**Background**

Households with hard floors and low rugs want daily dust, crumbs and hair picked up without anyone attending. We need a round robot vacuum cleaner for the cheap end of the market. It is sold through retailers, 50,000 a year.

The maker is a contract appliance works with its own toolroom, plastics shop, press shop and assembly lines. Around it are suppliers of castings, turned and ground parts, springs, rubber, sheet goods, circuit boards, motors and cells.

**Goals**

- Run 1.8 h on a charge at a mean draw of 20 W, from a 14.8 V battery.
- Give 800 Pa of suction.
- Travel at 0.25 m/s or more on hard floor and low pile.
- Sweep to within 15 mm of a room's corner.
- Hold at least 350 ml, or 0.15 kg, of dust.
- Cross door sills of 12 mm.
- Stop at stairs, and notice contact anywhere round the front half.
- Let the owner empty the dust, change the filter and clear hair from the brush without tools. Rarer jobs, such as changing the battery, may need one screwdriver.

**Constraints**

- Pass under furniture 90 mm off the floor and turn round in a gap of 350 mm.
- Weigh no more than 2.5 kg.
- Use the existing dock. It has an infrared beacon and gives 19 V, 0.6 A through two sprung contacts 81 mm apart. They lie 51 mm in from the stop that the nose meets, and reach metal 8 to 12 mm above the floor.
- Work indoors on dry floors, among fine dust, hair and threads.
- Meet IEC 60335-2-2, and IEC 62133-2 for the battery.

# The design

**Height, energy and what has to fit**

The 90 mm under the furniture decides how the robot finds its way. I want a body about 80 mm high, because brush, bin and air ducts lie over one another. A laser turret adds some 20 mm and makes it 100. So it navigates by bumper, infrared and wheel encoders, which also suits a cheap product.

20 W for 1.8 h is 36 Wh. Four 18650 cells of 2,600 mAh in series hold 14.8 × 2.6 = 38.5 Wh, or 1.9 h. They make a pack of 70 × 40 × 38 mm. I buy it with its protection board, since the battery standard falls on the pack. The motors' ratings add up to 22 W (fan 9, roller 7, wheels 4, side brushes 2), so a mean of 20 W is believable, but there is little in reserve.

At 310 mm across the bumper, a round body leaves 64 mm of an inside corner untouched. A side brush at 45 degrees from the nose, 127 mm out and sweeping a radius of 83 mm, reaches 210 mm from the centre. The corner is 220 mm away, so about 10 mm stays unswept. I fit one on each side, so that either flank can follow a wall.

**Wheels that can drop**

The belly stands 10 mm above the floor. With fixed wheels, a 12 mm sill under the belly would lift the tyres and strand the robot. So each wheel sits on an arm 50 mm long that swings down 24 degrees, which drops the tyre about 20 mm. The belly slopes up from a radius of 128 mm to ride onto the sill. Anything above 16 mm meets a bead under the bumper instead and counts as an obstacle.

A tension spring pulls a horn 30 mm above the pivot. Its rate is 0.24 N/mm and it is stretched 40 mm, so it gives 9.6 N, or 9.6 × 30 / 50 = 5.8 N at the tyre. Each wheel carries about 9 N of the robot's weight, so in ordinary driving the arm rests on its upper stop and the ride height is fixed. At full drop about 4 N remains for grip.

I could put the motor on the wheel's axis, but then it swings with the wheel and takes up its room. I lay it across the pivot, inside the sleeve that is also the arm's bearing. Three spur stages (12:42, 12:42, 12:52) give 53:1, and 4,700 rpm becomes 88 rpm. On a 66 mm tyre that is 0.3 m/s. Carpet and brushes may take 5 N in all, or 0.08 N m a wheel. The drive is rated at 0.11, with a peak of 0.33 N m. At the peak the last pinion's teeth carry 21 N over 3.1 mm, about 38 MPa with a form factor of 0.3. Moulded acetal yields near 65 MPa and takes that for short stalls, and the board limits the current.

The 6 mm steel axle runs in two bronze bushes 13.8 mm apart, with the tyre's middle 8 mm inboard of the inner one. That bush carries 9 × 21.8 / 13.8 = 14 N, which is light work.

A plain swivel caster at the front carries the rest. It snaps in and pulls out for cleaning.

**Brushes and air**

The main roller has 75 nylon tufts in three chevron rows on a solid ABS rod. The tips reach 0.3 mm below a hard floor. A 385 motor through 7.9:1 turns it at 1,140 rpm. Rated torque is 0.035 N m, or 1.8 N at the tips. The motor's 7 W give 0.058 N m there before losses. A floating brush head would follow rugs better, but needs a moving air seal and another set of pivots. I keep the trough fixed, so the brush digs into pile. That drag must be worked out, and the roller raised if it passes 1.8 N.

The side brushes turn at 130 rpm through 37:1. They use the wheels' cluster gears and motor pinions, so one mould serves several drives. Their hubs are soft TPU, so that the arms fold over a sill.

A fan inside the bin would shorten the air path, but the owner would then rinse a motor, and the bin would need contacts. I put a bought blower in the body. Air goes through the throat into the bin, up through the pleated filter into a hollow lid, then forward by a flat duct of 70 × 9 mm. The blades end at a radius of 23.5 mm and turn at 14,000 rpm, 34 m/s at the tips. Density times speed squared is about 1,400 Pa, of which a simple blower should give a little over half. Sponge gaskets or welds close the joints on the suction side. The exhaust slots total only some 410 mm² against the duct's 630, so the suction test must be run with the shell on.

The inlet's lower edge is only 13.5 mm above the bin's floor. Over some 120 cm² of floor a bare slot would keep back 120 × 1.35 = 160 ml at most, and what lies higher could run out when the fan stops or the bin is tipped. So a sheet of 0.5 mm rubber, glued to the bin's wall above the slot, hangs over it inside and laps its edges by 2.5 mm. By a rough sum, 60 Pa lifts it clear. With the bin tipped on its front, 0.15 kg of dust on 64 cm² of wall presses with 1.5 / 0.0064 = 230 Pa. That sags the sheet about 0.5 mm into the slot, so its edges stay on the wall.

**Stairs, walls and the dock**

Three infrared sensors look down, at the nose and outboard of each side brush. The nose sensor is 139 mm ahead of centre and the caster touches 100 mm ahead. At 0.3 m/s that leaves 39 mm, or 0.13 s, to stop. None look down behind, so the software may only back over floor that it has just crossed.

The bumper slides 4 mm back and 2.5 mm to each side, on a leaf spring, and works two switches. The robot carries 0.5 × 2.2 × 0.3² = 0.1 J. The spring, rising to about 2 N, takes 0.004 J, so a full-speed hit ends on the stops. A rubber strip softens it for the furniture. Two nickel-plated brass pads, 22 × 19 mm and 81 mm apart, meet the dock.

**Making 50,000 a year**

Moulds pay at this volume, and they put bosses, bearings and ducts into the parts for nothing. Housings are ABS, with outer skins of 2 to 2.5 mm. The chassis's rooms open straight down or straight up, so one slide is enough, for throat, latch windows and bin grooves. The upper halves of the arm bearings are open arches, closed by a screwed cover. Gears are acetal. The side brush bases are PA6, so that the gears' acetal journals run in an unlike plastic. Tyres are TPE moulded onto their hubs. The wheel axles are turned, the caster stem is cold headed, and the pads, latch plate and leaf spring are stamped. Gaskets and the inlet's flap are die cut. Motors, blower, cells, switches, filter, bronze bushes, pins and screws are bought.

**Wiring, assembly and service**

One board across the front half has sockets along its edges. With everything at its limit it draws 1.2 A for the wheels, 1.0 for the side brushes, 1.5 for the roller, 0.6 for the fan and 0.1 for the logic. That is 4.4 A, behind a 5 A fuse. Leads to the wheel arms and bumper leave in wide, slack bends.

The drives are built aside. Sensors, caster, brush drives and wheel modules go into the chassis, then fan, ducts and board, then top shell and bumper. Battery, roller, guard, side brushes and bin come last. The guard unlatches by two finger tabs and frees the roller. The bin slides out at the rear, its lid unclips, and the filter tray is pinched free. The battery hatch and each side brush have one screw.

**Check against the brief**

- Height: met, 80 mm under the 90.
- Gap of 350 mm: met. The body is 310 mm wide and sweeps about 318 mm as it turns on its axles; only soft bristles reach further.
- Mass: estimated at 2.2 kg, to be weighed.
- 1.8 h at 20 W and 14.8 V: met on paper by a new pack, 1.9 h, only 7% over at its rated capacity. An aged pack will fall short; 18650 cells of 3,000 mAh would last 1.8 h until they fade to 81%.
- 800 Pa: to be tested. That is 0.57 of the blades' 1,400 Pa, with nothing in hand for leaks, so the blower's pressure curve must be worked through first.
- Speed: met at the motor's rated speed, 0.3 m/s against 0.25; on pile to be tested.
- Corner: met, about 10 mm left of 15, if the bumper touches both walls.
- Dust: to be tested. The room is there, about 430 ml below the lid and round the filter, and a flap hangs over the inlet when the fan stops. A bin filled with 350 ml must then keep its dust. That, what the flap costs in suction, and whether it still opens against the dust that buries it as the bin fills are to be tested.
- 12 mm sill: to be tested. The nose clears it, but the caster, the side brushes' hubs and the brush guard, which hangs 5 mm above the floor, must get over it too. The tyres need a friction of √(33² − 21²) / 21 = 1.2 at its edge, more than plain rubber usually gives, so their tread must hook it or be deepened.
- Stairs and contact: sensors cover forward travel and the front half; stopping is to be tested.
- Service: met. Bin, lid, filter and guard open by hand; the battery takes one screw.
- Dock: contacts met, 81 mm apart, 9.6 mm up and 42 to 61 mm in from the nose (38 to 57 with the bumper pressed in); homing to be tested.
- Fine dust, hair and threads: to be tested. The side brushes' shafts have felt, but the bushes of the wheel axles and the roller have no seal; one must be added wherever hair winds in.
- Standards: to be tested.
- Cheap product at 50,000 a year: the processes suit it; not costed.

design.py (build123d, millimetres) builds the pieces and their assembly, and ends with product, the parts list, where each made piece names the folder of its shop programs. Its other words: bodies: what moves as one, the first standing still; joins: how the copies of a body hold; joints: a tree, each at 0 in the pose drawn; stops: copies that meet at the end of a range; couples: gears, screws, belts and cables; followers: pushed along until they touch; rolls: how it runs on the floor; springs: their two ends; cables: drawn only; order: each copy with the way it comes from, and how far; show: about six seconds of the product at work; along: threaded on before the wire is fixed; bends: pressed aside as the other moves; limbs: a latch, tab or flap that bends as part of its piece; yearly: how many are made in a year; spec: the ratings, loads, sizes and flows of such a product; drives: what moves each axis; tools: tool points with their payload. Part 1 of 4:

FILE: design.py
"""Round robot vacuum cleaner. It stands on its wheels, the nose toward -y, its weight holding both wheel arms at their upper stops."""

import functools
import math

from build123d import *


# Mouldings
SHELL, WALL, THIN = 2.5, 2.0, 1.5  # outer skins, inner walls, small mouldings
DRAFT, DEEP_DRAFT, SHUT_DRAFT = 1.0, 0.6, 3  # the last on edges where one half of the mould shuts on the other
GAP, SLIP, PRESS, SNUG = 0.3, 0.1, 0.03, 0.008  # a side; SNUG for steel pins that are knurled or shut in
FOAM_T, SQUEEZED = 2, 1.4  # all gaskets are soft EPDM sponge, 10 kPa at 30 %
SMALL, LARGE = 2.2, 2.9  # thread-forming screws
PILOT = {SMALL: 1.7, LARGE: 2.3}
CLEAR = {SMALL: 2.5, LARGE: 3.2}
BOSS = {SMALL: 4.6, LARGE: 5.8}
HEAD_ROOM = {SMALL: 4.8, LARGE: 7.5}
WASHER_T = 0.8
GATE_RELIEF = 0.6  # room for a gate's vestige in the piece that faces it

# Body
BUMPER_R, BODY_R, NOSE_R, FLANK_R = 155, 152, 142, 144
BELLY_Z, FLAT_R, SLOPE = 10, 128, 0.4
FLOOR_Z = BELLY_Z + SHELL
SPLIT_Z, TOP_Z, TRIM_T = 54, 80, 3
FLANGE_Z, FLANGE_R = 22, 148.3  # the ledge that the bumper rides on
WING_Y, WING_END_Y = 10, 102
BAY_X, BAY_Y = 104.3, 66.3
WELLS = [(s * x, y) for x, y in ((58, -115), (141.5, 19), (118, 70.5)) for s in (1, -1)]
WELL_SEATS = list(zip(WELLS, (58, 58, 27, 27, 58, 58)))
TRIM_R, CROWN_R, STEP_R, ROOF_Z = 125, 137, 143.2, 73.4
BUTTON, BUTTON_R, BUTTON_TRAVEL, BUTTON_PLAY = (0, -96), 11, 0.25, 0.5
PANEL_ANGLE, PANEL_R, PANEL_HALF, PANEL_Z = 159, 147, 21, 34  # switch panel
ROCKER_U, JACK_U, PANEL_MID_Z = -7.5, 12.5, 44
VENT_ANGLES, VENT_W, VENT_Z = [14.5 + 2.4 * k for k in range(8)], 2.4, 38
SPEAKER, SPEAKER_R, SPEAKER_Z, SPEAKER_T = (-126.5, 51), 10, 22, 4
SPEAKER_SCREW = (SPEAKER[0] + 13.3, SPEAKER[1])
PAD_X, PAD_Y, PAD_W, PAD_L, PAD_T, PAD_BEND, PAD_NECK, PAD_TAB = 40.5, -104.2, 22, 19, 0.4, 0.4, 2, 5
CLIFFS, CLIFF_Z = [(0, 139), (55, 140), (-55, 140)], 16.5  # degrees from the nose and radius; all lie sunk in the belly's slope
CLIFF_L, CLIFF_W, CLIFF_H, CLIFF_CELL, CLIFF_PEG, CLIFF_BOARD_T = 26, 7, 5, 6, 10.8, 1.0
PANE_L, PANE_W, PANE_T = 9, 4.7, 1.2

# Bumper
BUMP_TRAVEL, BUMP_FLOAT, BUMPER_END_Y, STRIP_Z, BEAD_Z = 4, 2.5, 6, 18.5, 16  # what is too high to climb meets the bead
STRIP_R = FLANK_R + BUMP_FLOAT + 0.5
BUMPER_Z, WAIST_Z, VISOR_Z, VISOR_R = FLANGE_Z - GAP, 26, 52, 141.5
STRIP_SCREW_R, STRIP_SCREW_ANGLES, HOOK_X, HOOK_Y, HOOK_NOSE = 151, (10.2, 46, 90), 140.5, 3, 1
RUBBER_Z, RUBBER_H, RUBBER_T, RUBBER_ANGLE = 38, 6, 1, 70
EYE_R, EYE_ANGLE, EYE_Z, EYE_SCREW_R, EYE_SCREW_ANGLE = (139, 151.8), 53, 62, 149, 50  # bumper board
WALL_EYES, EYE_PITCH, DOCK_EYE, FIN_T, FIN_H = (-43, 0, 43), 3, 12, 1.3, 8.5  # degrees from the nose
LEAF_Y, LEAF_Z, LEAF_SCREW = -136, 46, (0, -127)
LEAF_T, LEAF_H, LEAF_BEND, LEAF_ROOT, LEAF_ARM, LEAF_ANGLE = 0.4, 6, 1.6, 9, 43, 10
SWITCH_HOLES, SWITCH_T, LEVER_PIVOT, LEVER_L, LEVER_T = 9.5, 6.4, (-8, 8.6), 20, 0.4  # subminiature lever switch
LEVER_PRESSED, LEVER_DROPPED, LEVER_RESTING, LEVER_FREE = 2, 4, 14.5, 16  # it changes over near 9
BUMP_ANGLE, BUMP_SWITCH_TURN, BUMP_SWITCH_Z = 37, 30, 30  # each lever bears on a shoulder of the bumper

# Gears
MODULE, SHIFT, BACKLASH = 0.6, 0.3, 0.12
PINION_Z, CLUSTER_Z, WHEEL_GEAR_Z, BRUSH_GEAR_Z, IDLER_Z, ROLLER_GEAR_Z = 12, 42, 52, 36, 42, 27
FACE, PINION_FACE, PIN_D = 3.0, 3.5, 2
WHEEL_WEB, WHEEL_WEB_R = 1.8, 12.6
WHEEL_MOTOR_ANGLE, DRIVE_MOTOR_ANGLE = 17, -5  # of the line from the wheel's motor to its first gear, and from the roller's first gear to its motor
PLANE_A, PLANE_B, PLANE_C = 2.0, 5.4, 8.8  # where each row of teeth starts, from the motor's face

# Wheel modules
TRACK, TYRE_R, TYRE_W, RIM_R, TREADS = 210, 33, 17, 29.5, 44
PIVOT_Y, PIVOT_Z, ARM, ARM_SWING = -47, 31, 50, 24
CASE_X, CASE_SPLIT, CASE_W = 114.5, 5.4, 14.3
CASE_STEPS, CASE_NOSE, CASE_KEEL = (10.4, 11.6, CASE_W), 7, -10.8  # its width over the first gear, the second and the drum; where the first step begins, and its flat underside
AXLE_BOSS_R, AXLE_BOSS_W, CASE_RIB_R, CASE_RIB_OUT, CASE_RIB_ANGLES, CASE_FIN_T, CASE_FIN_L = 12, 14.7, 3.5, 1.9, (-90, -100), 1.4, 17.5
AXLE = (ARM, TYRE_R - PIVOT_Z)
AXLE_D, AXLE_FLAT, AXLE_FROM, AXLE_TO, FLAT_L, KNURL = 6, 2.3, -14, 14, 9, (5.5, 10)
AXLE_PLAY, AXLE_THREAD, AXLE_TAP_DRILL, AXLE_HOLE = 0.04, 6, 2.05, 8
PIN_L, SHORT_PIN_L, WHEEL_PINS_AT, DRIVE_PINS_AT = 12, 10, (0.2, 1.1), (1, -1)
BUSH_D, BUSH_L, BUSH_AT = 9, 3, (-3, 10.8)
SLEEVE_R, SLEEVE_L, TRUNNION_R, TRUNNION_END = 14.2, 25.5, 4, 17.5
CASE_LUGS, MOTOR_SEAT = [(-8, 14), (31, 17.3)], 2
HORN_W, HORN_T, HORN_H, HORN_TIP, HORN_NOTCH = 6, 4.5, 30, 4.4, 0.8
FINGER_W, FINGER_T, FINGER_L = 3, 3.5, 28  # works the drop switch
HOOD_IN, HOOD_OUT, ARCH_OUT = 92.3, 130, 115.5
HOOD_FRONT, OPENING_FRONT, CASE_REAR, ARCH_REAR = -62.5, -34.2, 22.3, 37.2
COVER_Z, COVER_SCREWS = 18.5, [(80.5, -62.8), (74.5, -29.8), (127.5, -57.8)]
COVER_OUTLINE = [(67, -69, 6), (113, -69), (118, -63), (150, -63), (150, -39.5), (HOOD_OUT, -39.5), (HOOD_OUT, OPENING_FRONT), (HOOD_IN, OPENING_FRONT), (HOOD_IN, -23.5), (67, -23.5, 6)]
COVER_GATE_X = COVER_OUTLINE[0][0] + GATE_RELIEF - 0.15  # its inboard edge leaves a wider seam, for its gate
SPRING_D, SPRING_WIRE, ANCHOR_Y = 8, 0.7, 20

# Caster
CASTER_Y, SOCKET_R, SOCKET_Z, TRAIL = -108.5, 24, 36, 8.5
CASTER_R, CASTER_ROLL_R, CASTER_ROLL_W, CASTER_AXLE_D, CASTER_AXLE_L = 22.8, 13, 21, 3, 30
STEM_D, STEM_L, STEM_TOP, STEM_HEAD_D, STEM_HEAD_T, STEM_PRESS = 4, 25, 54, 7, 1.4, 0.01
TURRET_R, TURRET_Z = 9, 41
SNAP_BORE_R, SNAP_FOOT_Z, SNAP_ARM_W, SNAP_ARM_L, SNAP_BARB = 6, TURRET_Z - 1.2, 4.6, 9, 0.5

# Side brushes
BRUSH_X, BRUSH_Y, BRUSH_ANGLE = 90, -89, 97
DISH_R, DISH_Z = 32, 14
HUB_R, BRUSH_ARM_R, BRUSH_ARM_W, BRUSH_COLLAR_R, TUFT_R, TUFT_FROM = 13, 30, 6.2, 23, 83, 17
BRUSH_ARM_Z, BRUSH_ARM_T, BRUSH_DROOP = 9, 3.8, 12  # the arms leave the hub's rim at this height, and slope down
BRUSH_SQUARE, BRUSH_SHAFT_R, BRUSH_SEAT_Z, BRUSH_TOP_Z = 5.6, 4, 7.5, 13
SIDE_BASE_Z, SIDE_MOTOR_Z, SIDE_PINS_AT = 24, 38.3, (22.9, 25.3)
SIDE_SCREWS = [(7, 18.5), (7, -18.5), (49.5, 0)]

# Roller
ROLLER_Y, ROLLER_Z, BRISTLE_R, CORE_R = 31, 19.5, 19.8, 7.5  # the bristles' tips wipe a hard floor by 0.3
DRIVE_CAP_R, IDLE_CAP_R = 12, 14.5  # neither stands below the guard
CORE_FROM, CORE_TO, CAP_T, CAP_SKIRT = -67.5, 70.5, 2.5, 3
ROLLER_PIN_D, ROLLER_PIN_L, ROLLER_PIN_HOLE, ROLLER_BUSH_L = 3, 13, 5, 5
TUFT_ROWS, TUFT_PITCH, TUFTS_A_SIDE, TUFT_TWIST, TUFT_APEX, TUFT_D, TUFT_ROOT_R = 3, 5.2, 12, 2, -115, 2.5, 2.5
TROUGH_R, TROUGH_FROM, TROUGH_TO, BLOCK, BLOCK_FROM, BLOCK_L, POCKET_END = 20.3, -74.7, 78.5, 12, 73.5, 9.5, 89
DRIVE_X, DRIVE_W, DRIVE_SQUARE, DRIVE_SOCKET = -77, 9.5, 5, 5
DRIVE_FEET, DRIVE_FOOT_Z = [(-71, 20), (-71, 34)], 49
GUARD_X, GUARD_Y, GUARD_Z = (-76.8, 89.4), (6.8, 65), 5
MOUTH_X, MOUTH_Y = (-72, 73.4), (11, 50.5)
GUARD_SCREWS = [(x, 57.3) for x in (-60, -20, 20, 60)]
LATCH_X, LATCH_W, NOTCH_Y, LIP_Z = 40, 20, 60, 8.2
HOOKS_X, HOOK_TOE, HOOK_TOP, GUARD_BARB, GUARD_PLAY = (-45, 55), 1, 14.2, 0.6, 0.15
CHANNEL_X, CHANNEL_Y, CHANNEL_Z, WINDOW_Z = 70, (53.5, 64), 24, (12, 16.5)  # behind the trough

# Air way
PORT_W, PORT_H, THROAT_Z, DUCT_X, DUCT_Z, DUCT_END_Y, SEAL_W, SEAL_T = 70, 9, 30.5, 25, 60, 66, 3, 3
FAN, FAN_R, FAN_Z, FAN_TOP, FAN_EYE_R, FAN_OUT_X, FAN_OUT_Y = (53, -22), 30, 46.5, 58.5, 12, (64, 84), 8
FAN_SCREWS, FAN_FOOT_Z, DAMPER_T, DAMPER_SQUEEZED = [(22, -3), (42, -56), (86, -27)], 30, 1.5, 1.25
FAN_SEAT_Z, SHOULDER_D, SHOULDER_L, SHOULDER_THREAD = FAN_FOOT_Z - DAMPER_SQUEEZED, 4, WALL + 2 * DAMPER_SQUEEZED, 6.5
DUCT_SCREWS, EXHAUST_SCREWS = [(0, 31), (-14, 56)], [(55, 15), (42, 46)]
EXHAUST_X, EXHAUST_Y, EXHAUST_Z = (48, 88), 44, 45.5

# Bin
BIN_X, BIN_Y, BIN_EAR_X, RAIL_Z = 104, 68, 110, SPLIT_Z
RIM_Z = RAIL_Z + WALL
TRAY_Z, LID_Z, LID_TOP = RIM_Z + SQUEEZED, RIM_Z + 3.5, 73
GUIDE_X, GUIDE_Z, GUIDE_T, BIN_OVERTRAVEL, BIN_OUT = 106, 30, 2, 1.6, 170
NOTCH = [(-26, 126.3), (26, 126.3), (43, 160), (-43, 160)]
BIN_RIBS, BIN_GATE = (137.5, 155, 205, 222.5), (0, 99)
HINGE_Y, HINGE_Z, HINGE_D, HINGE_L, HINGE_R, KNUCKLE_X, KNUCKLE_T, LID_SWING = 67.5, 63.5, 3, 8, 4, 101, 4, 187.5
CLASP_X, CLASP_W, CLASP_LEG, CLASP_T, CLASP_Z, CLASP_BARB, CLASP_BEND = 19.6, 11.4, 3, 2, 41.4, 0.8, 3.5  # the lid's catch
CLASP_Y, CLASP_LEAN = NOTCH[0][1] + SLIP, 0.8  # its foot stands this much further out than its root
FILTER_W, FILTER_L, FILTER_T, FILTER_Y, MESH_T = 140, 40, 10, 96.5, 0.5
FILTER_SEAT = TRAY_Z - SQUEEZED - FILTER_T - MESH_T
CLIP_X, CLIP_W, CLIP_BARB = FILTER_W / 2 + 2.9, 12, 0.6  # the filter frame's clips
CATCH_Y, CATCH_W, CATCH_L, CATCH_TOP, CATCH_TRAVEL, CATCH_STEM_R = 138, 22, 15, 52, 4, 3.2
CATCH_SPRING_D, CATCH_WIRE = 9.2, 0.6
FLAP_T, FLAP_BEND, FLAP_GLUE, FLAP_LAP = 0.5, 7.5, 6, 2.5  # the inlet's flap
BOLT_W, BOLT_Y, BOLT_TIP, GUIDE_SHIFT = 20, CATCH_Y - CATCH_L / 2 + 3.9, ROOF_Z + CATCH_TRAVEL - 1, 0.09
PLATE_W, PLATE_L, PLATE_T, PLATE_Z, PLATE_SCREWS = 35, 17.4, 0.8, 17.6, [(-14.2, 133), (14.2, 133)]

# Battery
HATCH, HATCH_ANGLE, HATCH_W, HATCH_L, HATCH_EAR = (-23, -53.2), -11.5, 77.4, 47, (-0.3, -31)
NAIL_ROOM = 3.2
HATCH_TONGUES = (-22, 22)
LABEL_W, LABEL_L, LABEL_T = 60, 30, 0.2
PACK, PACK_Z, PACK_ROOF = (70, 40, 38), 14, 52
ALCOVE = (37.6, 54, -20.2, 4.5)  # beside the well, for the pack's plug and the loop of its lead
PLUG_AT, PLUG_PITCH, PLUG_W, PLUG_L, PLUG_H, HEADER_H = (45, -3), 3.96, 11.8, 8.5, 13.3, 3.2  # JST VH, three poles

# Main board
BOARD_Z, BOARD_T = 59, 1.6
BOARD_OUTLINE = [(-57, -32), (-57, -106), (-47, -106), (-47, -120), (-30, -127), (30, -127), (47, -120), (47, -106), (57, -106), (57, -55), (18, -55), (18, -32)]
BOARD_SCREWS, BOARD_POSTS = [(-16, -113), (16, -113), (-40, -52), (6, -56)], [(43, -66)]
SOCKETS = {  # the mouth, and the way it faces
    "speaker": ((-57, -38), 180), "jack": ((-57, -55), 180),
    "left wheel": ((-57, -68), 180), "left brush": ((-57, -81), 180), "left cliff": ((-57, -98), 180), "left bump": ((-38.5, -123.5), -112.4),
    "right wheel": ((57, -68), 0), "right brush": ((57, -81), 0), "right cliff": ((57, -98), 0), "right bump": ((38.5, -123.5), -67.6),
    "bumper": ((-15, -127), -90), "dock": ((0, -127), -90), "front cliff": ((15, -127), -90),
    "power switch": ((-33, -32), 90), "roller": ((-15, -32), 90), "fan": ((8, -32), 90),
}
EYE_SOCKET, EYE_SOCKET_ANGLE = 144, -22


def polar(r, angle, about=(0, 0)):
    return about[0] + r * math.cos(math.radians(angle)), about[1] + r * math.sin(math.radians(angle))


def ahead(r, angle):
    """A point so many degrees round from the nose."""
    return polar(r, angle - 90)


def bearing(a, b):
    return math.degrees(math.atan2(b[1] - a[1], b[0] - a[0]))


def lean(height, draft=DRAFT):
    return height * math.tan(math.radians(draft))


def pair(points):
    return [(s * x, y) for x, y in points for s in (1, -1)]


def belly_z(at):
    return BELLY_Z + SLOPE * max(math.hypot(*at) - FLAT_R, 0)


# Sketches
def disc(r, *at):
    with BuildSketch() as s:
        with Locations(*(at or [(0, 0)])):
            Circle(r)
    return s.sketch


def poly(*corners):
    """A polygon; a corner's third number is its radius."""
    with BuildSketch() as s:
        turn = sum(a[0] * b[1] - b[0] * a[1] for a, b in zip(corners, corners[1:] + corners[:1]))
        Polygon(*[c[:2] for c in corners[:: 1 if turn > 0 else -1]], align=None)
        for c in corners:
            if len(c) > 2 and c[2]:
                fillet(s.vertices().sort_by_distance((*c[:2], 0))[0], c[2])
    return s.sketch


def rect(x0, x1, y0, y1, r=0):
    return poly((x0, y0, r), (x1, y0, r), (x1, y1, r), (x0, y1, r))


def oblong(w, l, r=0, at=(0, 0)):
    return rect(at[0] - w / 2, at[0] + w / 2, at[1] - l / 2, at[1] + l / 2, r)


def bar(a, b, w):
    return Pos(a) * Rot(0, 0, bearing(a, b)) * rect(0, math.dist(a, b), -w / 2, w / 2)


def union(shapes):
    return Sketch() + list(shapes)


def grown(sketch, by):
    with BuildSketch() as s:
        add(sketch)
        if by:
            offset(amount=by, kind=Kind.INTERSECTION)
    return s.sketch


def flipped(sketch):
    with BuildSketch() as s:
        add(sketch)
        mirror(about=Plane.YZ, mode=Mode.REPLACE)
    return s.sketch


def both(sketch):
    return sketch + flipped(sketch)


def fan_of(a0, a1):
    """The wedge between two angles from the nose."""
    return poly((0, 0), *[ahead(250, a0 + (a1 - a0) * k / 4) for k in range(5)])


def arch(at, r, foot, draft=2 * DRAFT):
    """A round-topped notch that flares down to the height foot."""
    a, b = polar(r, draft, at), polar(r, 180 - draft, at)
    flare = lean(a[1] - foot, draft)
    with BuildSketch() as s:
        with BuildLine():
            ThreePointArc(a, (at[0], at[1] + r), b)
            Polyline(b, (b[0] - flare, foot), (a[0] + flare, foot), a)
        make_face()
    return s.sketch


# Solids and features
def prism(sketch, z0, z1, draft=DRAFT):
    """The sketch drawn from z0 to z1, narrowing on its way by the draft."""
    way, solids = Vector(0, 0, z1 - z0), []
    for face in (Pos(0, 0, z0) * sketch).faces():
        solid = Solid.extrude(face, way)
        sides = [f for f in solid.faces() if abs(f.normal_at().Z) < 0.5]
        solids.append(solid.draft(sides, Plane((0, 0, z0), z_dir=way), draft) if draft else solid)
    return Part(solids)


def rounded(sketch, z0, z1, r, draft=DRAFT):
    """A prism whose edges at z1 are rounded."""
    solids = prism(sketch, z0, z1, draft).solids()
    return Part([solid.fillet(r, solid.edges().group_by(Axis.Z)[-1 if z1 > z0 else 0]) if r else solid for solid in solids])


def coved(room, r):
    """A room whose walls meet its floor in a radius."""
    room = room.solid()
    walls = [edge for face in room.faces() if abs(face.normal_at().Z) < 0.1 for edge in face.edges()]
    return Part([room.fillet(r, [edge for face in room.faces() if face.normal_at().Z < -0.5 for edge in face.edges() if edge in walls])])


def pad(sketch, z0, z1, draft=DRAFT):
    add(prism(sketch, z0, z1, draft))


def pocket(sketch, z0, z1, draft=DRAFT):
    add(prism(sketch, z0, z1, draft), mode=Mode.SUBTRACT)


def cut(*solids):
    add([s for solid in solids for s in solid.solids()], mode=Mode.SUBTRACT)


def along_x(sketch, x0, x1, draft=0):
    """A sketch in (y, z) drawn along x."""
    return Plane.YZ * prism(sketch, x0, x1, draft)


def along_y(sketch, y0, y1, draft=0):
    """A sketch in (x, z) drawn along y."""
    return Plane.XZ * prism(sketch, -y0, -y1, draft)


def turned(*corners):
    """A profile in (r, z) revolved about z."""
    return Solid.revolve((Plane.XZ * poly(*corners)).face(), 360, Axis.Z)


def twins(solid):
    return [*solid.solids(), *solid.mirror(Plane.YZ).solids()]


def post(at, top, foot, size):
    """A screw boss that widens toward its foot."""
    return prism(disc(BOSS[size] / 2, at), top, foot, -DEEP_DRAFT)


def pilot(at, mouth, floor, size):
    """Its core pin, with a lead-in."""
    way, r = math.copysign(1, floor - mouth), PILOT[size] / 2
    return Pos(at) * turned((0, mouth), (r + 0.3, mouth), (r + 0.02, mouth + way * 0.4), (r + 0.02 - lean(abs(floor - mouth), DEEP_DRAFT), floor), (0, floor))


# Gear trains
def centres(z1, z2):
    return MODULE * (z1 + z2) / 2


def tip_r(teeth):
    return MODULE * (teeth / 2 + 1 + shift_of(teeth))


def shift_of(teeth):
    return SHIFT if teeth in (PINION_Z, ROLLER_GEAR_Z) else -SHIFT


def lobe_r(teeth):
    return round(tip_r(teeth) + 0.8 + THIN, 1)


@functools.cache
def gear(teeth):
    """20 degree involute teeth, the first on +x."""
    angle, pitch_r = math.radians(20), MODULE * teeth / 2
    base_r, root_r = pitch_r * math.cos(angle), tip_r(teeth) - 2.25 * MODULE
    thick = MODULE * (math.pi / 2 + 2 * shift_of(teeth) * math.tan(angle)) - BACKLASH / 2
    involute = lambda a: math.tan(a) - a
    half = lambda r: math.degrees(thick / (2 * pitch_r) + involute(angle) - involute(math.acos(min(base_r / r, 1))))
    radii = (root_r, pitch_r + MODULE * shift_of(teeth), tip_r(teeth))
    with BuildSketch() as s:
        edges = []
        for at in (360 * k / teeth for k in range(teeth)):
            rise, fall = ([polar(r, at + way * half(r)) for r in radii] for way in (-1, 1))
            edges += [Edge.make_three_point_arc(*rise), Edge.make_line(rise[2], fall[2]), Edge.make_three_point_arc(*fall[::-1]), Edge.make_line(fall[0], polar(root_r, at + 360 / teeth - half(root_r)))]
        add(Face(Wire(edges)))
    return s.sketch


def meeting(a, ra, b, rb):
    """The point ra from a and rb from b, to the right of the line from a to b."""
    d = math.dist(a, b)
    return polar(ra, bearing(a, b) - math.degrees(math.acos((ra * ra + d * d - rb * rb) / (2 * ra * d))), a)


def phases(train, first=0):
    """The angle of each shaft of a train of (place, teeth toward the output, teeth toward the motor) at which all teeth mesh."""
    angles = [first]
    for (a, _, za), (b, zb, _) in zip(train, train[1:]):
        line = bearing(a, b)
        angles.append(line + 180 + 180 / zb - (angles[-1] - line) * za / zb)
    return angles


STAGE = centres(PINION_Z, CLUSTER_Z)
WHEEL_PINS = [first := polar(STAGE, WHEEL_MOTOR_ANGLE), meeting(first, STAGE, AXLE, centres(PINION_Z, WHEEL_GEAR_Z))]
WHEEL_TRAIN = [(AXLE, 0, WHEEL_GEAR_Z), (WHEEL_PINS[1], PINION_Z, CLUSTER_Z), (WHEEL_PINS[0], PINION_Z, CLUSTER_Z), ((0, 0), PINION_Z, 0)]
SIDE_PINS = [(centres(PINION_Z, BRUSH_GEAR_Z), 0), (centres(PINION_Z, BRUSH_GEAR_Z) + STAGE, 0)]
SIDE_TRAIN = [((0, 0), 0, BRUSH_GEAR_Z), (SIDE_PINS[0], PINION_Z, CLUSTER_Z), (SIDE_PINS[1], PINION_Z, CLUSTER_Z), (SIDE_PINS[0], PINION_Z, 0)]
DRIVE_PINS = [first := polar(centres(ROLLER_GEAR_Z, IDLER_Z), 72), polar(centres(IDLER_Z, PINION_Z), 18, first)]
DRIVE_MOTOR = polar(STAGE, DRIVE_MOTOR_ANGLE, DRIVE_PINS[1])
DRIVE_TRAIN = [((0, 0), 0, ROLLER_GEAR_Z), (DRIVE_PINS[0], IDLER_Z, IDLER_Z), (DRIVE_PINS[1], PINION_Z, CLUSTER_Z), (DRIVE_MOTOR, PINION_Z, 0)]
DRIVE_SCREWS = [polar(17.4, 175, DRIVE_PINS[0]), polar(16.4, 70, DRIVE_MOTOR), polar(17.8, -80, DRIVE_PINS[1])]
CASE_RIBS = [(polar(lobe_r(teeth) + CASE_RIB_OUT, angle, at), at) for (at, _, teeth), angle in zip(WHEEL_TRAIN[1::-1], CASE_RIB_ANGLES)]  # under the second gear and under the drum
CASE_SCREWS = CASE_LUGS + [at for at, _ in CASE_RIBS]
WHEEL_MOTOR_HOLES = [polar(8.5, WHEEL_MOTOR_ANGLE + a) for a in (90, -90)]  # face of a 370 motor: two M3, 17 apart
SIDE_MOTOR_HOLES = [polar(8.5, a, SIDE_PINS[0]) for a in (90, -90)]  # face of a 500 motor: two M2, 17 apart
DRIVE_MOTOR_HOLES = [polar(8, DRIVE_MOTOR_ANGLE + a, DRIVE_MOTOR) for a in (90, -90)]  # face of a 385 motor: two M2.5, 16 apart

HOOD_Z = TYRE_R + lobe_r(WHEEL_GEAR_Z)  # the arm's upper stop
HORN_X = CASE_X + CASE_SPLIT + HORN_T / 2
SPRING_Z = PIVOT_Z + HORN_H
HOOK_R = SPRING_D / 2 - SPRING_WIRE  # inside the spring's hooks, which lie on the far sides of the horn's neck and of the post
SPRING_FROM = PIVOT_Y - HORN_TIP / 2 + HORN_NOTCH - HOOK_R + math.sqrt(HOOK_R**2 - HORN_T**2 / 4) - SPRING_WIRE / 2
SPRING_TO = ANCHOR_Y + (BOSS[LARGE] + SPRING_WIRE) / 2
ANCHOR_Z = SPRING_Z + SPRING_D / 2
SLOT_END = PIVOT_Y + HORN_W / 2 / math.cos(math.radians(ARM_SWING)) + lean(HOOD_Z + WALL - PIVOT_Z, ARM_SWING)  # its lower stop
lever_tip = lambda angle: polar(LEVER_T / 2, angle + 90, polar(LEVER_L, angle, LEVER_PIVOT))
AT_DROP_SWITCH = Pos(CASE_X + FINGER_T - 0.7, PIVOT_Y + FINGER_W / 2) * Pos(-lever_tip(LEVER_DROPPED)[0], lever_tip(LEVER_DROPPED)[1])
AT_BUMP_SWITCH = Pos(ahead(BUMPER_R - SHELL, BUMP_ANGLE)) * Rot(0, 0, BUMP_SWITCH_TURN) * Pos(-lever_tip(LEVER_RESTING)[0], lever_tip(LEVER_RESTING)[1])
AT_HATCH = Pos(HATCH) * Rot(0, 0, HATCH_ANGLE)
HATCH_SCREW = tuple((AT_HATCH * Pos(HATCH_EAR)).position)[:2]
AT_HEADER = AT_HATCH * Pos(*PLUG_AT, BOARD_Z)
AT_PANEL = Rot(0, 0, PANEL_ANGLE)
PANEL_FOOT = PANEL_HALF - lean(SPLIT_Z - PANEL_Z, SHUT_DRAFT)  # half its width below
SIDE_BOSSES = [(s * (BRUSH_X - u), BRUSH_Y + v) for s in (1, -1) for u, v in SIDE_SCREWS]
STRIP_SCREWS = [ahead(STRIP_SCREW_R, a) for a in STRIP_SCREW_ANGLES]
EYE_SCREWS = pair([ahead(EYE_SCREW_R, EYE_SCREW_ANGLE)])


def at_cliff(angle, r, z=0):
    return Pos(*ahead(r, angle), z) * Rot(0, 0, angle)


def switch_holes(place):
    """The first takes a peg, the second a screw."""
    return [tuple((place * Pos(way * SWITCH_HOLES / 2, 0)).position)[:2] for way in (1, -1)]


BUMP_PEG, BUMP_SCREW = switch_holes(AT_BUMP_SWITCH)
DROP_PEG, DROP_SCREW = switch_holes(AT_DROP_SWITCH)
SWITCH_SEATS = [(BUMP_SCREW, BUMP_SWITCH_Z), (DROP_SCREW, HOOD_Z + WALL)]


# The skin, and the rooms that open from below. With t, each is the same shape t further into the wall.
@functools.cache
def belly(t):
    return turned((0, BELLY_Z + t), (FLAT_R, BELLY_Z + t, 8 - t), (170, belly_z((170, 0)) + t), (170, 90), (0, 90))


def cliff_bulge(t):
    """The land round a cliff window, about the window's middle."""
    return grown(poly((-15.5, -6.5), (15.5, -6.5), (20, 0), (20, 6), (-20, 6), (-20, 0)), -t)


@functools.cache
def underside(t):
    with BuildPart() as skin:
        add(belly(t))
        beside_nose = grown(poly((27.5, -110), (52, -110), (52, -150), (21, -150), (27.5, -126)), t)
        cut(*twins(along_x(poly((-116, t), (-116, BELLY_Z + t), (-146, 18.5 + t), (-146, t)), 0, 60) & prism(beside_nose, 5, 25)))  # ramps before the pads
        cut(*twins(Pos(BRUSH_X, BRUSH_Y) * turned((0, 5), (DISH_R + 6.25 + t, 5), (DISH_R - 5 + t / 3, DISH_Z + t), (0, DISH_Z + t))))  # dishes round the side brushes
    return skin.part


def hook_seats(t):
    """Recesses in the flanks. The bumper's hooks rest in them, and a blow from the side drives one in and back over its seat's outer corner."""
    deep = BUMP_FLOAT + HOOK_NOSE + GAP
    return both(grown(poly((HOOK_X, HOOK_Y), (160, HOOK_Y), (160, WING_Y), (HOOK_X - deep, WING_Y), (HOOK_X - deep, HOOK_Y + deep)), t))


@functools.cache
def front_plan(t):
    flanks = disc(FLANK_R - t) & both(fan_of(58, 100))
    return (disc(NOSE_R - t) + flanks + [at_cliff(a, r) * cliff_bulge(t) for a, r in CLIFFS] - hook_seats(t)) & rect(-160, 160, -160, WING_Y + (0.2 if t else 8))


def rear_plan(t):
    plan = (disc(BODY_R - t) & rect(-160, 160, WING_Y + t, WING_END_Y - t)) - rect(-BAY_X - t, BAY_X + t, BAY_Y - t, 160)
    return plan + rect(-HOOD_OUT - 1, HOOD_OUT + 1, -5, 30) if t else plan


@functools.cache
def tub(t):
    return (prism(front_plan(t), FLANGE_Z + 2 * t, 5) + prism(rear_plan(t), SPLIT_Z + t, 5, DEEP_DRAFT)) & underside(t)


def tub_room():
    wings = coved(prism(rear_plan(SHELL), SPLIT_Z + SHELL, 5, DEEP_DRAFT) & underside(SHELL), 1.2)
    return (prism(front_plan(SHELL), FLANGE_Z + 2 * SHELL, 5) & underside(SHELL)) + wings


def wing_face():
    """What lies before the wings' end walls."""
    return along_x(poly((0, FLANGE_Z + WALL), (WING_Y + 0.4, FLANGE_Z + WALL), (WING_Y + 0.8, SPLIT_Z + 1), (0, SPLIT_Z + 1)), -170, 170)


def wing_corners(z0, z1):
    """Chamfers on the wings' front corners, which widen from nothing at z0."""
    x, y = BODY_R - 1.1, WING_Y
    return twins(prism(poly((x - 5, y - 5), (x + 30, y + 30), (x + 30, y - 5)), z0, z1, -SHUT_DRAFT))


def cove(t):
    """The radius under the roof of a room."""
    return 0 if t else WALL / 2


def hood_room(t):
    plan = poly((HOOD_IN, HOOD_FRONT), (124.6, HOOD_FRONT), (124.6, -54.8), (HOOD_OUT, -54.8), (HOOD_OUT, CASE_REAR), (HOOD_IN, CASE_REAR))
    over_case = rounded(grown(plan, t), 9, HOOD_Z + t, cove(t), DEEP_DRAFT)
    over_wheel = prism(grown(rect(HOOD_IN, ARCH_OUT, OPENING_FRONT, ARCH_REAR), t), 9, 75, DEEP_DRAFT) & along_x(arch((PIVOT_Y + ARM, TYRE_R), TYRE_R + 1.4 + t, 0), 80, 140)
    return over_case + over_wheel


def cover_room(t):
    into_hood = rect(HOOD_IN - 1, HOOD_IN + 1, OPENING_FRONT - 1, COVER_OUTLINE[-1][1])
    return prism(grown(poly(*COVER_OUTLINE) + into_hood, t + 0.15) & disc(FLANK_R - 0.7 if t else 160), 9, COVER_Z + t)


def roller_room(t):
    trough = along_x(arch((ROLLER_Y, ROLLER_Z), TROUGH_R + t, 9), -90, 90) & prism(rect(TROUGH_FROM - t, TROUGH_TO + t, 0, 60), 9, 50, DEEP_DRAFT)
    block = prism(grown(rect(70, POCKET_END, ROLLER_Y - BLOCK / 2 - 0.35, ROLLER_Y + BLOCK / 2 + 0.35), t), 9, ROLLER_Z + BLOCK / 2 + 0.1 + t, DEEP_DRAFT)
    return trough + block + rounded(grown(rect(-CHANNEL_X, CHANNEL_X, *CHANNEL_Y), t * 0.8), 9, CHANNEL_Z + t, cove(t), DEEP_DRAFT)


def hatch_plan(t):
    ear = oblong(9, 16, 4.4, (HATCH_EAR[0], HATCH_EAR[1] + 3.5))
    return grown(oblong(HATCH_W, HATCH_L, 5), t) + grown(ear, t)


def pack_room(t):
    seat = prism(hatch_plan(t + 0.2), 9, FLOOR_Z + t) + prism(disc(4.6 + t, HATCH_EAR), 9, FLOOR_Z + THIN + t)
    return AT_HATCH * (seat + rounded(oblong(PACK[0] + 2 + 2 * t, PACK[1] + 2 + 2 * t, 1.2 + t), 9, PACK_ROOF + t, cove(t) / 2, DEEP_DRAFT))


def rooms(t):
    wells = [prism(disc(HEAD_ROOM[LARGE] / 2 + 0.8 * t, at), 9, z + t, DEEP_DRAFT) for at, z in WELL_SEATS]
    socket = [rounded(disc(r + t, (0, CASTER_Y)), 9, z + t, cove(t)) for r, z in ((SOCKET_R, SOCKET_Z), (TURRET_R, TURRET_Z))]
    return [*twins(hood_room(t)), *twins(cover_room(t)), roller_room(t), pack_room(t), *wells, *socket]


def arches():
    """Notches in the walls: the upper halves of the arms' bearings, the hatch's slots, and the way to the roller's coupling."""
    sleeve = along_x(arch((PIVOT_Y, PIVOT_Z), SLEEVE_R, 9, SHUT_DRAFT), CASE_X - SLEEVE_L - 0.5, HOOD_IN + 1)
    trunnion = along_x(arch((PIVOT_Y, PIVOT_Z), TRUNNION_R + 0.15, 9, SHUT_DRAFT), HOOD_OUT - 1, CASE_X + TRUNNION_END + 0.7)
    tongues = AT_HATCH * prism(union(rect(x - 4.6, x + 4.6, PACK[1] / 2, HATCH_L / 2 + 0.1) for x in HATCH_TONGUES), 9, FLOOR_Z + 2.4, 0)
    return [*twins(sleeve), *twins(trunnion), tongues, along_x(arch((ROLLER_Y, ROLLER_Z), 6.5, 9, SHUT_DRAFT), DRIVE_X - 0.5, TROUGH_FROM + 1)]


def wall_notches():
    """Notches down from the rim: for the switch panel, and the exhaust slots."""
    panel = prism(AT_PANEL * rect(PANEL_R - 2, 160, -PANEL_FOOT - 0.2, PANEL_FOOT + 0.2), PANEL_Z - 0.1, SPLIT_Z + 1, -SHUT_DRAFT)
    return [panel, *[prism(Rot(0, 0, a) * rect(BODY_R - 4, 160, -VENT_W / 2, VENT_W / 2), VENT_Z, SPLIT_Z + 1, -SHUT_DRAFT) for a in VENT_ANGLES]]


def throat():
    """The way from the trough to the bin, and the windows for the guard's latches."""
    way = along_y(oblong(PORT_W, PORT_H, 2, (0, THROAT_Z)), BAY_Y + 1, ROLLER_Y + 9, DRAFT)
    return [way, *twins(along_y(rect(LATCH_X - LATCH_W / 2 - 0.5, LATCH_X + LATCH_W / 2 + 0.5, *WINDOW_Z), BAY_Y + 1, CHANNEL_Y[1] - 0.5))]


def hook_slots():
    return prism(union(oblong(10.6, 2.6, 0, (x, GUARD_Y[0] + 1.3)) for x in HOOKS_X), BELLY_Z - 1, HOOK_TOP + 0.8, 0)


def alcove():
    """Opens from the end of the battery's well, under the main board's battery socket.."""
    door = prism(rect(PACK[0] / 2 + 0.5, ALCOVE[0] + 1.5, ALCOVE[2] + 1.6, ALCOVE[3] - 2.2), FLOOR_Z + WALL, PACK_ROOF + WALL + 1, -SHUT_DRAFT)
    return AT_HATCH * (prism(rect(*ALCOVE, 1), FLOOR_Z + WALL, BOARD_Z, -DEEP_DRAFT) + door)


def bin_grooves():
    """The bin's lower guides."""
    return twins(along_y(rect(BAY_X - 1, GUIDE_X + GAP, GUIDE_Z - GUIDE_T / 2 - GAP, GUIDE_Z + GUIDE_T / 2 + GAP), BAY_Y + 2, WING_END_Y + 2, -0.5))


def cliff_recesses():
    return [prism(at_cliff(*cliff) * oblong(CLIFF_L + 0.6, CLIFF_W + 0.6, 1.3), CLIFF_Z, BELLY_Z - 1, -DRAFT) for cliff in CLIFFS]


def speaker_holes():
    grid = [(2.6 * (i + j % 2 / 2), 2.25 * j) for i in range(-4, 5) for j in range(-3, 4)]
    return Pos(SPEAKER) * Rot(0, 0, 65) * disc(0.65, *[(u, v) for u, v in grid if math.hypot(u / 8.1, v / 5.4) < 1])


def chassis_bosses():
    """Place, top, foot and screw of each boss inside the tub."""
    on_trough = lambda y: ROLLER_Z + math.sqrt((TROUGH_R + 1) ** 2 - (y - ROLLER_Y) ** 2)
    return [
        *[(at, COVER_Z + 8, COVER_Z + 1, SMALL) for at in pair(COVER_SCREWS)],
        *[(at, SIDE_BASE_Z, DISH_Z + 1.5 if abs(at[0]) > 60 else FLOOR_Z - 1, SMALL) for at in SIDE_BOSSES],
        *[(at, FAN_SEAT_Z, COVER_Z + 1 if at[0] > 67 else FLOOR_Z - 1, LARGE) for at in FAN_SCREWS],
        *[(at, BOARD_Z, (SOCKET_Z if at[1] < -90 else PACK_ROOF) + 1, SMALL) for at in BOARD_SCREWS],
        *[(at, DRIVE_FOOT_Z, on_trough(at[1]), LARGE) for at in DRIVE_FEET],
        *[(at, ANCHOR_Z, HOOD_Z + 1, LARGE) for at in pair([(HORN_X, ANCHOR_Y)])],
        (DUCT_SCREWS[0], DUCT_Z, on_trough(DUCT_SCREWS[0][1]), LARGE),
        (DUCT_SCREWS[1], DUCT_Z, THROAT_Z + PORT_H / 2 + 1, LARGE),
        *[(at, EXHAUST_Z, on_trough(at[1]) + 1, LARGE) for at in EXHAUST_SCREWS],
        (HATCH_SCREW, FLOOR_Z + 9.5, FLOOR_Z + THIN + 1, SMALL),
        (LEAF_SCREW, LEAF_Z, SOCKET_Z + 1, SMALL),
        (SPEAKER_SCREW, SPEAKER_Z + SPEAKER_T, FLOOR_Z - 1, LARGE),
    ]


def floor_ribs():
    """Ribs that tie floor, trough, well and hoods together."""
    lengthwise = [rect(x - 0.75, x + 0.75, y, ROLLER_Y - TROUGH_R - 1) for x, y in ((-60, -23), (-31, -27), (-17, -31.5), (12, -38), (34, -48), (62, -66))]
    across = [rect(-70, HOOD_IN - 1, -13.75, -12.25), rect(14, 66, -48.75, -47.25), rect(10, 66, -72.75, -71.25)]
    return union(lengthwise + across)


def wing_ribs():
    """Ribs between the wings' walls and wells."""
    return both(bar((HOOD_OUT + 1, 16), WELLS[2], 1.6) + bar(WELLS[2], (150, 20), 2.4) + bar(WELLS[2], (142.6, WING_Y + 1.5), 2.4) + bar((BAY_X + 1.5, 70.5), WELLS[4], 1.6))


def make_chassis():
    bosses = chassis_bosses()
    cone = turned((HUB_R + 0.7, DISH_Z + 2.3), (HUB_R + 0.8, 12), (HUB_R + 1.8, 12), (19.5, DISH_Z + 0.3), (19.6, DISH_Z + 2.3))
    with BuildPart() as chassis:
        add(tub(0))
        pad(disc(FLANGE_R) & rect(-160, 160, -160, WING_Y + 1), FLANGE_Z, FLANGE_Z + WALL, 0)
        cut(tub_room(), wing_face(), *wing_corners(FLANGE_Z + WALL, SPLIT_Z + 1))
        pocket(union(oblong(5.2 + 2 * BUMP_FLOAT, 5.2 + BUMP_TRAVEL, 2.6, (x, y + BUMP_TRAVEL / 2)) for x, y in pair(STRIP_SCREWS)), FLANGE_Z, FLANGE_Z + WALL, 0)  # room for the bumper's bosses
        cut(prism(both(poly((HOOD_OUT - 1, -39.5), (FLANK_R - 1.5, -39.5), (FLANK_R - 1.5, 7), (134, 4.5), (HOOD_OUT - 1, 4.5))) + disc(1.6, *pair([(118, 27.5)])), 5, 20, 0) - belly(0.5))  # steps beside the wheels
        add(twins(Pos(BRUSH_X, BRUSH_Y) * cone & prism(disc(NOSE_R - 0.4), 5, 20, 0)))  # cones round the brush hubs
        # hoods, wells, trough, seats and ribs stand on the floor
        standing = [
            prism(disc(SPEAKER_R + 1.7, SPEAKER) - disc(SPEAKER_R - 1, SPEAKER), BELLY_Z, SPEAKER_Z + 2),
            prism(disc(1.8, *pair([BUMP_PEG])) + disc(BOSS[SMALL] / 2, *pair([BUMP_SCREW])), BUMP_SWITCH_Z, BELLY_Z, -DEEP_DRAFT),
            prism(union(at_cliff(*cliff) * oblong(CLIFF_L + 4, CLIFF_W + 3.4, 2) for cliff in CLIFFS), CLIFF_Z + SHELL, BELLY_Z, -DEEP_DRAFT),  # level seats for the cliff sensors
            prism(both(rect(BAY_X + 1.5, GUIDE_X + 2.2, BAY_Y, WING_END_Y - 1.5)), GUIDE_Z + 3.3, BELLY_Z, -DEEP_DRAFT),  # back the bin's grooves
            prism(union(AT_PANEL * oblong(6, 2, 0, (PANEL_R - THIN - 2.9, u)) for u in (-PANEL_HALF - 1.5, PANEL_HALF + 1.5)), BELLY_Z, PANEL_Z + 6, DEEP_DRAFT),
            prism(wing_ribs(), BELLY_Z, 28, DEEP_DRAFT),
            prism(union(Rot(0, 0, (a + b) / 2) * rect(BODY_R - 5.3, BODY_R - 1.5, -0.55, 0.55) for a, b in zip(VENT_ANGLES, VENT_ANGLES[1:])), SPLIT_Z - 0.5, BELLY_Z, -DEEP_DRAFT),  # back the bars of the vent
            AT_HATCH * prism(grown(rect(*ALCOVE, 1), WALL) - grown(rect(*ALCOVE, 1), -0.3), PACK_ROOF + 1, BELLY_Z, -DEEP_DRAFT),
        ]
        add([part & underside(1.2) for part in rooms(WALL) + standing])
        pad(floor_ribs(), FLOOR_Z - 1, FLANGE_Z)
        pad(rect(-5.5, 11, -86, -79.5), FLOOR_Z - 1, SOCKET_Z + WALL)  # joins the caster's socket to the battery's well
        pad(rect(-PORT_W / 2 - WALL - 0.3, PORT_W / 2 + WALL + 0.3, ROLLER_Y + 5, BAY_Y - 1), CHANNEL_Z + 1, THROAT_Z + PORT_H / 2 + WALL)
        posts = [prism(oblong(8, 2.2, 0, at) + oblong(2.2, 8, 0, at), FLOOR_Z - 1, BOARD_Z, DEEP_DRAFT) for at in BOARD_POSTS]
        switch_pegs = [prism(disc(1.2 - SLIP, *pair([at])), z, z + 3, 0) for at, z in ((BUMP_PEG, BUMP_SWITCH_Z), (DROP_PEG, HOOD_Z + WALL))]
        on_slope = [DRIVE_FEET[0], *EXHAUST_SCREWS]
        add([*[post(at, top, foot - 5 * (at in on_slope), size) for at, top, foot, size in bosses], *posts, *switch_pegs, prism(disc(SNAP_BORE_R + WALL + 0.2, (0, CASTER_Y)), TURRET_Z + 1, STEM_TOP)])
        cut(*rooms(0), *wall_notches())
        pad(disc(BOSS[SMALL] / 2 + 0.1, *pair([DROP_SCREW])), HOOD_Z + 1, HOOD_Z - 6.6)  # bosses for the drop switches
        cut(*arches(), *throat(), alcove(), *bin_grooves(), prism(disc(SPEAKER_R + 0.15, SPEAKER), SPEAKER_Z, SPEAKER_Z + 3, 0), prism(disc(SPEAKER_R - 1.3, SPEAKER), SPEAKER_Z, BELLY_Z) & belly(THIN))
        cut(
            *[pilot(at, top, max(foot + 0.4, top - 6 * size), size) for at, top, foot, size in bosses if at not in (*pair(COVER_SCREWS), HATCH_SCREW)],
            *[pilot(at, COVER_Z, COVER_Z + 6.7, SMALL) for at in pair(COVER_SCREWS)],
            *[pilot(at, z, z - 7.4, SMALL) for screw_at, z in SWITCH_SEATS for at in pair([screw_at])],
            pilot(HATCH_SCREW, FLOOR_Z + THIN, FLOOR_Z + 8.2, SMALL),
            *[prism(disc(CLEAR[LARGE] / 2, at), z - 1, z + WALL + 1, 0) for at, z in WELL_SEATS],
            prism(disc(SNAP_BORE_R, (0, CASTER_Y)), STEM_TOP, TURRET_Z - 1, -DEEP_DRAFT),
            prism(disc(BRUSH_SHAFT_R + 0.5, *pair([(BRUSH_X, BRUSH_Y)])), DISH_Z - 1, DISH_Z + SHELL + 1, 0),
            prism(both(rect(70, HOOD_IN - 3, PIVOT_Y - 12.7, PIVOT_Y + 12.7)), COVER_Z - 1, COVER_Z + WALL + 0.1, 0),  # for the wheel motors
            prism(both(rect(HORN_X - HORN_T / 2 - 1, HORN_X + HORN_T / 2 + 1, PIVOT_Y - HORN_W / 2 - 1, SLOT_END)), HOOD_Z - 1, HOOD_Z + WALL + 1, 0),  # for the horns
            prism(both(rect(CASE_X - 1, CASE_X + FINGER_T + 1, HOOD_FRONT + 1.8, PIVOT_Y + FINGER_W / 2 + 1)), HOOD_Z - 1, HOOD_Z + WALL + 1, 0),  # for the fingers
            *[prism(at_cliff(*cliff) * oblong(CLIFF_L, CLIFF_W, 1), CLIFF_Z + SHELL + 0.1, CLIFF_Z, 0) for cliff in CLIFFS],
            *cliff_recesses(),
            prism(both(union(oblong(1.2, PAD_L + 0.4, 0, (PAD_X + way * (PAD_W - PAD_T) / 2, PAD_Y)) for way in (1, -1))), BELLY_Z - 1, FLOOR_Z + 0.1, 0),
            hook_slots(),
            AT_HATCH * prism(oblong(9.4, 2 * NAIL_ROOM + 9.4, 4.6, HATCH_EAR), BELLY_Z - 1, BELLY_Z + 1.2),  # for a fingernail at the hatch's ear
            prism(speaker_holes(), BELLY_Z - 1, SPEAKER_Z, 0),
            AT_HATCH * prism(union(rect(x - 4.6, x + 4.6, HATCH_L / 2 - 0.2, HATCH_L / 2 + 4) for x in HATCH_TONGUES), FLOOR_Z, FLOOR_Z + 2.3, 0),  # for the hatch's tongues
            along_x(disc(lobe_r(BRUSH_GEAR_Z) + GAP, (ROLLER_Y, ROLLER_Z)), DRIVE_X - DRIVE_W - THIN - GAP, DRIVE_X + 0.1),  # for the roller's gear case
        )
    return chassis.part

def make_right_wheel_cover():
    with BuildPart() as cover:
        plan = grown(poly(*COVER_OUTLINE), -0.15) & grown(front_plan(0), -0.1) & rect(COVER_GATE_X, 160, -160, 0)
        add((underside(0) - underside(WALL)) & prism(plan, COVER_Z + 1, 5, 0))
        add(prism(disc(3.6, *COVER_SCREWS) & grown(plan, -0.1), COVER_Z, BELLY_Z, -DRAFT / 2) & underside(1) & prism(grown(plan, -0.05), 5, 20, 0))
        # the lower halves of the arm's bearings
        for x0, x1, r, top in ((CASE_X - SLEEVE_L, HOOD_IN - 0.4, SLEEVE_R, PIVOT_Z - 6), (HOOD_OUT - 0.3, CASE_X + TRUNNION_END, TRUNNION_R + 0.15, PIVOT_Z - 2.5)):
            saddle = prism(rect(x0, x1, PIVOT_Y - r + 0.2, PIVOT_Y + r - 0.2), BELLY_Z, top, DEEP_DRAFT) & underside(1)
            add(saddle - along_x(disc(r, (PIVOT_Y, PIVOT_Z)), x0 - 1, x1 + 1))
        pocket(disc(HEAD_ROOM[SMALL] / 2 + 0.1, *COVER_SCREWS), 9, COVER_Z - THIN)
        pocket(disc(CLEAR[SMALL] / 2, *COVER_SCREWS), 9, COVER_Z + 1, 0)
    return cover.part


def make_left_wheel_cover():
    with BuildPart() as cover:
        add(make_right_wheel_cover())
        mirror(about=Plane.YZ, mode=Mode.REPLACE)
    return cover.part


def make_hatch():
    with BuildPart() as hatch:
        pad(hatch_plan(-0.1), FLOOR_Z, BELLY_Z)
        pad(disc(4.1, HATCH_EAR), FLOOR_Z - 0.5, FLOOR_Z + THIN, 0)
        pad(union(rect(x - 4, x + 4, PACK[1] / 2 + 0.4, HATCH_L / 2 + 1.6) for x in HATCH_TONGUES), FLOOR_Z, FLOOR_Z + THIN, 0)  # tongues that hook over the floor
        pocket(oblong(LABEL_W + 0.6, LABEL_L + 0.6, 1), BELLY_Z, BELLY_Z + LABEL_T, 0)
        pocket(disc(HEAD_ROOM[SMALL] / 2 + 0.4, HATCH_EAR), BELLY_Z, FLOOR_Z, 0)
        pocket(disc(CLEAR[SMALL] / 2, HATCH_EAR), BELLY_Z, FLOOR_Z + THIN, 0)
    return hatch.part


def label_plan():
    w, l = LABEL_W / 2, LABEL_L / 2
    return poly((-w, -l, 0.5), (w, -l, 0.5), (w, l - 2, 0.5), (w - 2, l, 0.5), (-w, l, 0.5))


def make_rating_label():
    with BuildPart() as label:
        extrude(label_plan(), LABEL_T)
    return label.part


def make_battery_pad():
    with BuildPart() as foam:
        extrude(oblong(PACK[0] - 10, PACK[1] - 10, 3), FOAM_T)
    return foam.part


def make_charging_pad(folded=True):
    """A plated channel whose two tabs are folded over inside the chassis."""
    half, neck, top = PAD_W / 2, PAD_NECK, PAD_T + SHELL
    with BuildPart() as contact:
        outer = poly((-half, 0, PAD_BEND + PAD_T), (half, 0, PAD_BEND + PAD_T), (half, neck), (-half, neck))
        inner = poly((-half + PAD_T, PAD_T, PAD_BEND), (half - PAD_T, PAD_T, PAD_BEND), (half - PAD_T, neck), (-half + PAD_T, neck))
        add(along_y(outer - inner, -PAD_L / 2, PAD_L / 2))
        tab = poly((half, neck), (half, top + PAD_T, PAD_T + 0.1), (half - 3, top + PAD_T), (half - 3, top), (half - PAD_T, top, 0.1), (half - PAD_T, neck))
        add(along_y(both(tab if folded else rect(half - PAD_T, half, neck, neck + tab.area / PAD_T)), -PAD_TAB / 2, PAD_TAB / 2))
    return contact.part


def make_cliff_holder():
    """Black, with a cell each for emitter and receiver. The wall between them runs from the board right out between the two panes."""
    with BuildPart() as holder:
        pad(oblong(CLIFF_L - 2 * SLIP, CLIFF_W - 2 * SLIP, 1), SHELL, 0, 0)
        pad(oblong(CLIFF_L + 2.6, CLIFF_W - 2 * SLIP, 1), SHELL, CLIFF_H, 0)
        pocket(both(oblong(PANE_L + SLIP, PANE_W + SLIP, 0.6, (CLIFF_CELL, 0))), 0, PANE_T, 0)
        pocket(both(oblong(PANE_L - 1, PANE_W - 1, 0.6, (CLIFF_CELL, 0))), PANE_T, CLIFF_H)
        pad(disc(0.8 - SLIP, *pair([(CLIFF_PEG, 0)])), CLIFF_H, CLIFF_H + CLIFF_BOARD_T + 0.8, 0)
    return holder.part


def make_cliff_window():
    with BuildPart() as window:
        extrude(oblong(PANE_L, PANE_W, 0.6), PANE_T)
    return window.part


def make_cliff_board():
    with BuildPart() as board:
        extrude(oblong(CLIFF_L + 1, CLIFF_W, 1) - disc(0.8, *pair([(CLIFF_PEG, 0)])), CLIFF_BOARD_T)
    return board.part


def main_board_plan():
    return poly(*[(*corner, 2) for corner in BOARD_OUTLINE]) - disc(CLEAR[SMALL] / 2, *BOARD_SCREWS)


def header_pins():
    return [(k * PLUG_PITCH, 0) for k in (-1, 0, 1)]


def make_main_board():
    with BuildPart() as board:
        extrude(main_board_plan() - AT_HATCH * Pos(PLUG_AT) * disc(0.85, *header_pins()), BOARD_T)
    return board.part


def bumper_board_plan():
    return (disc(EYE_R[1]) - disc(EYE_R[0])) & fan_of(-EYE_ANGLE, EYE_ANGLE)


def make_bumper_board():
    with BuildPart() as board:
        extrude(bumper_board_plan() - disc(CLEAR[SMALL] / 2, *EYE_SCREWS), BOARD_T)
    return board.part


def crown(t):
    """The top shell's outside, or with t its inside."""
    r = BODY_R - t
    return turned((0, SPLIT_Z - t), (r, SPLIT_Z - t), (r - lean(TOP_Z - SPLIT_Z), TOP_Z - t, 5 - t), (TRIM_R + GAP + t, TOP_Z - t), (TRIM_R + GAP + t, TOP_Z - TRIM_T - t), (0, TOP_Z - TRIM_T - t))


def bay_roof():
    """What the bin's bay takes from the top shell's skirt."""
    return prism(rect(-BIN_EAR_X - 0.9, BIN_EAR_X + 0.9, 80, 120), SPLIT_Z - 4, ROOF_Z) + prism(rect(-180, 180, WING_END_Y - 0.2, 180), SPLIT_Z - 4, ROOF_Z, SHUT_DRAFT)


def bolt_gate():
    """The notch in its rear lip that passes the bin's bolt."""
    return prism(rect(-BOLT_W / 2 - 0.5, BOLT_W / 2 + 0.5, BODY_R - 6, 160), BOLT_TIP + GAP, ROOF_Z - 1, -SHUT_DRAFT)


def bumper_bay():
    """What the bumper takes from it."""
    return prism(rect(-180, 180, -180, WING_Y + 0.6) - disc(CROWN_R - 0.5), SPLIT_Z - 4, TOP_Z + 1) + wing_corners(TOP_Z - WALL - 1.3, SPLIT_Z - 4)


def make_top_shell():
    under, step = TOP_Z - TRIM_T - SHELL, TOP_Z - WALL - GAP
    front = rect(-160, 160, -160, WING_Y + 1)
    with BuildPart() as shell:
        add(crown(0) - crown(SHELL))
        add(prism(both(rect(CROWN_R - WALL, 160, WING_Y + 0.1, WING_Y + 2.9)), TOP_Z, SPLIT_Z) & crown(0.7))
        cut(bumper_bay(), bay_roof(), bolt_gate())
        pad((disc(STEP_R) - disc(CROWN_R - SHELL) - disc(7.2, *EYE_SCREWS)) & front, step, step - WALL, 0)  # the step that the bumper slides on
        grid = [rect(x - 0.7, x + 0.7, -70, 142) for x in range(-75, 76, 30)] + [rect(-120, 120, y - 0.7, y + 0.7) for y in (-10, 20, 50, 75, 100)]
        pad(union(grid) & disc(BODY_R - 6) & rect(-160, 160, -28, 160), TOP_Z - SHELL + 0.3, ROOF_Z, 0.5)
        pad(rect(-15, 15, BOLT_Y, BOLT_Y + WALL), TOP_Z - 1, ROOF_Z, DEEP_DRAFT)  # the bolt's keeper, and ramps that push the bolt down as the bin slides in
        ramp = poly((BOLT_Y + 1, ROOF_Z), (BOLT_Y + WALL, ROOF_Z), (BOLT_Y + WALL + (TOP_Z - 2 - ROOF_Z) / math.tan(math.radians(20)), TOP_Z - 2), (BOLT_Y + 1, TOP_Z - 2))
        add(twins(along_x(ramp, 0, 10) & prism(rect(5.2, 6.8, 120, 160), TOP_Z - 1, ROOF_Z - 1)))
        pad(disc(10, FAN) - disc(8.4, FAN), under + 0.5, DUCT_Z + 2 * THIN + PORT_H)  # holds the duct down on the fan
        add([post(at, z + WALL, TOP_Z - SHELL + 0.3, LARGE) for at, z in WELL_SEATS])
        fingers = lambda r0, r1, half: union(Rot(0, 0, a) * rect(r0, r1, -half, half) for a in (12, 34, 141, 146))
        pad(fingers(BODY_R - 8, BODY_R - 1.7, 1), TOP_Z - SHELL + 0.2, SPLIT_Z, DEEP_DRAFT)
        pad(fingers(BODY_R - 7.5, BODY_R - SHELL - 0.2, 0.65), SPLIT_Z, SPLIT_Z - 3)  # they enter the chassis
        backs = lambda r0, r1, half: union(AT_PANEL * rect(r0, r1, u - half, u + half) for u in (-PANEL_HALF - 1.5, PANEL_HALF + 1.5))
        pad(backs(PANEL_R - 5.8, PANEL_R + 1.6, 1.2), TOP_Z - SHELL + 0.2, SPLIT_Z + SLIP, DEEP_DRAFT)
        pad(backs(PANEL_R - 5.5, PANEL_R - THIN - SLIP, 0.9), SPLIT_Z + SLIP, SPLIT_Z - 6)  # they back the switch panel
        cut(*[pilot(at, z + WALL, z + WALL + 14, LARGE) for at, z in WELL_SEATS])
        pocket(disc(TRIM_R + GAP), TOP_Z - TRIM_T, TOP_Z, 0)
        pocket(disc(4), TOP_Z - TRIM_T, TOP_Z - TRIM_T - GATE_RELIEF, 0)  # under the trim plate's gate
        pocket(disc(BUTTON_R + GAP, BUTTON), under - 1, TOP_Z, 0)
    return shell.part


def make_trim_plate():
    with BuildPart() as trim:
        extrude(disc(TRIM_R) - disc(BUTTON_R + GAP, BUTTON), TRIM_T)
    return trim.part


def make_button():
    high = TOP_Z - (BOARD_Z + BOARD_T + 5)
    flange = high - TRIM_T - SHELL - BUTTON_PLAY
    with BuildPart() as button:
        add(turned((0, high), (BUTTON_R - 0.1, high, 0.8), (BUTTON_R, flange), (BUTTON_R + 2, flange), (BUTTON_R + 2, flange - 1.4), (BUTTON_R - 1.5, flange - 1.4), (BUTTON_R - 1.7, high - 1.8), (0, high - 1.8)))
        pad(oblong(5, 1.4) + oblong(1.4, 5), high - 1, 0, DEEP_DRAFT)
    return button.part
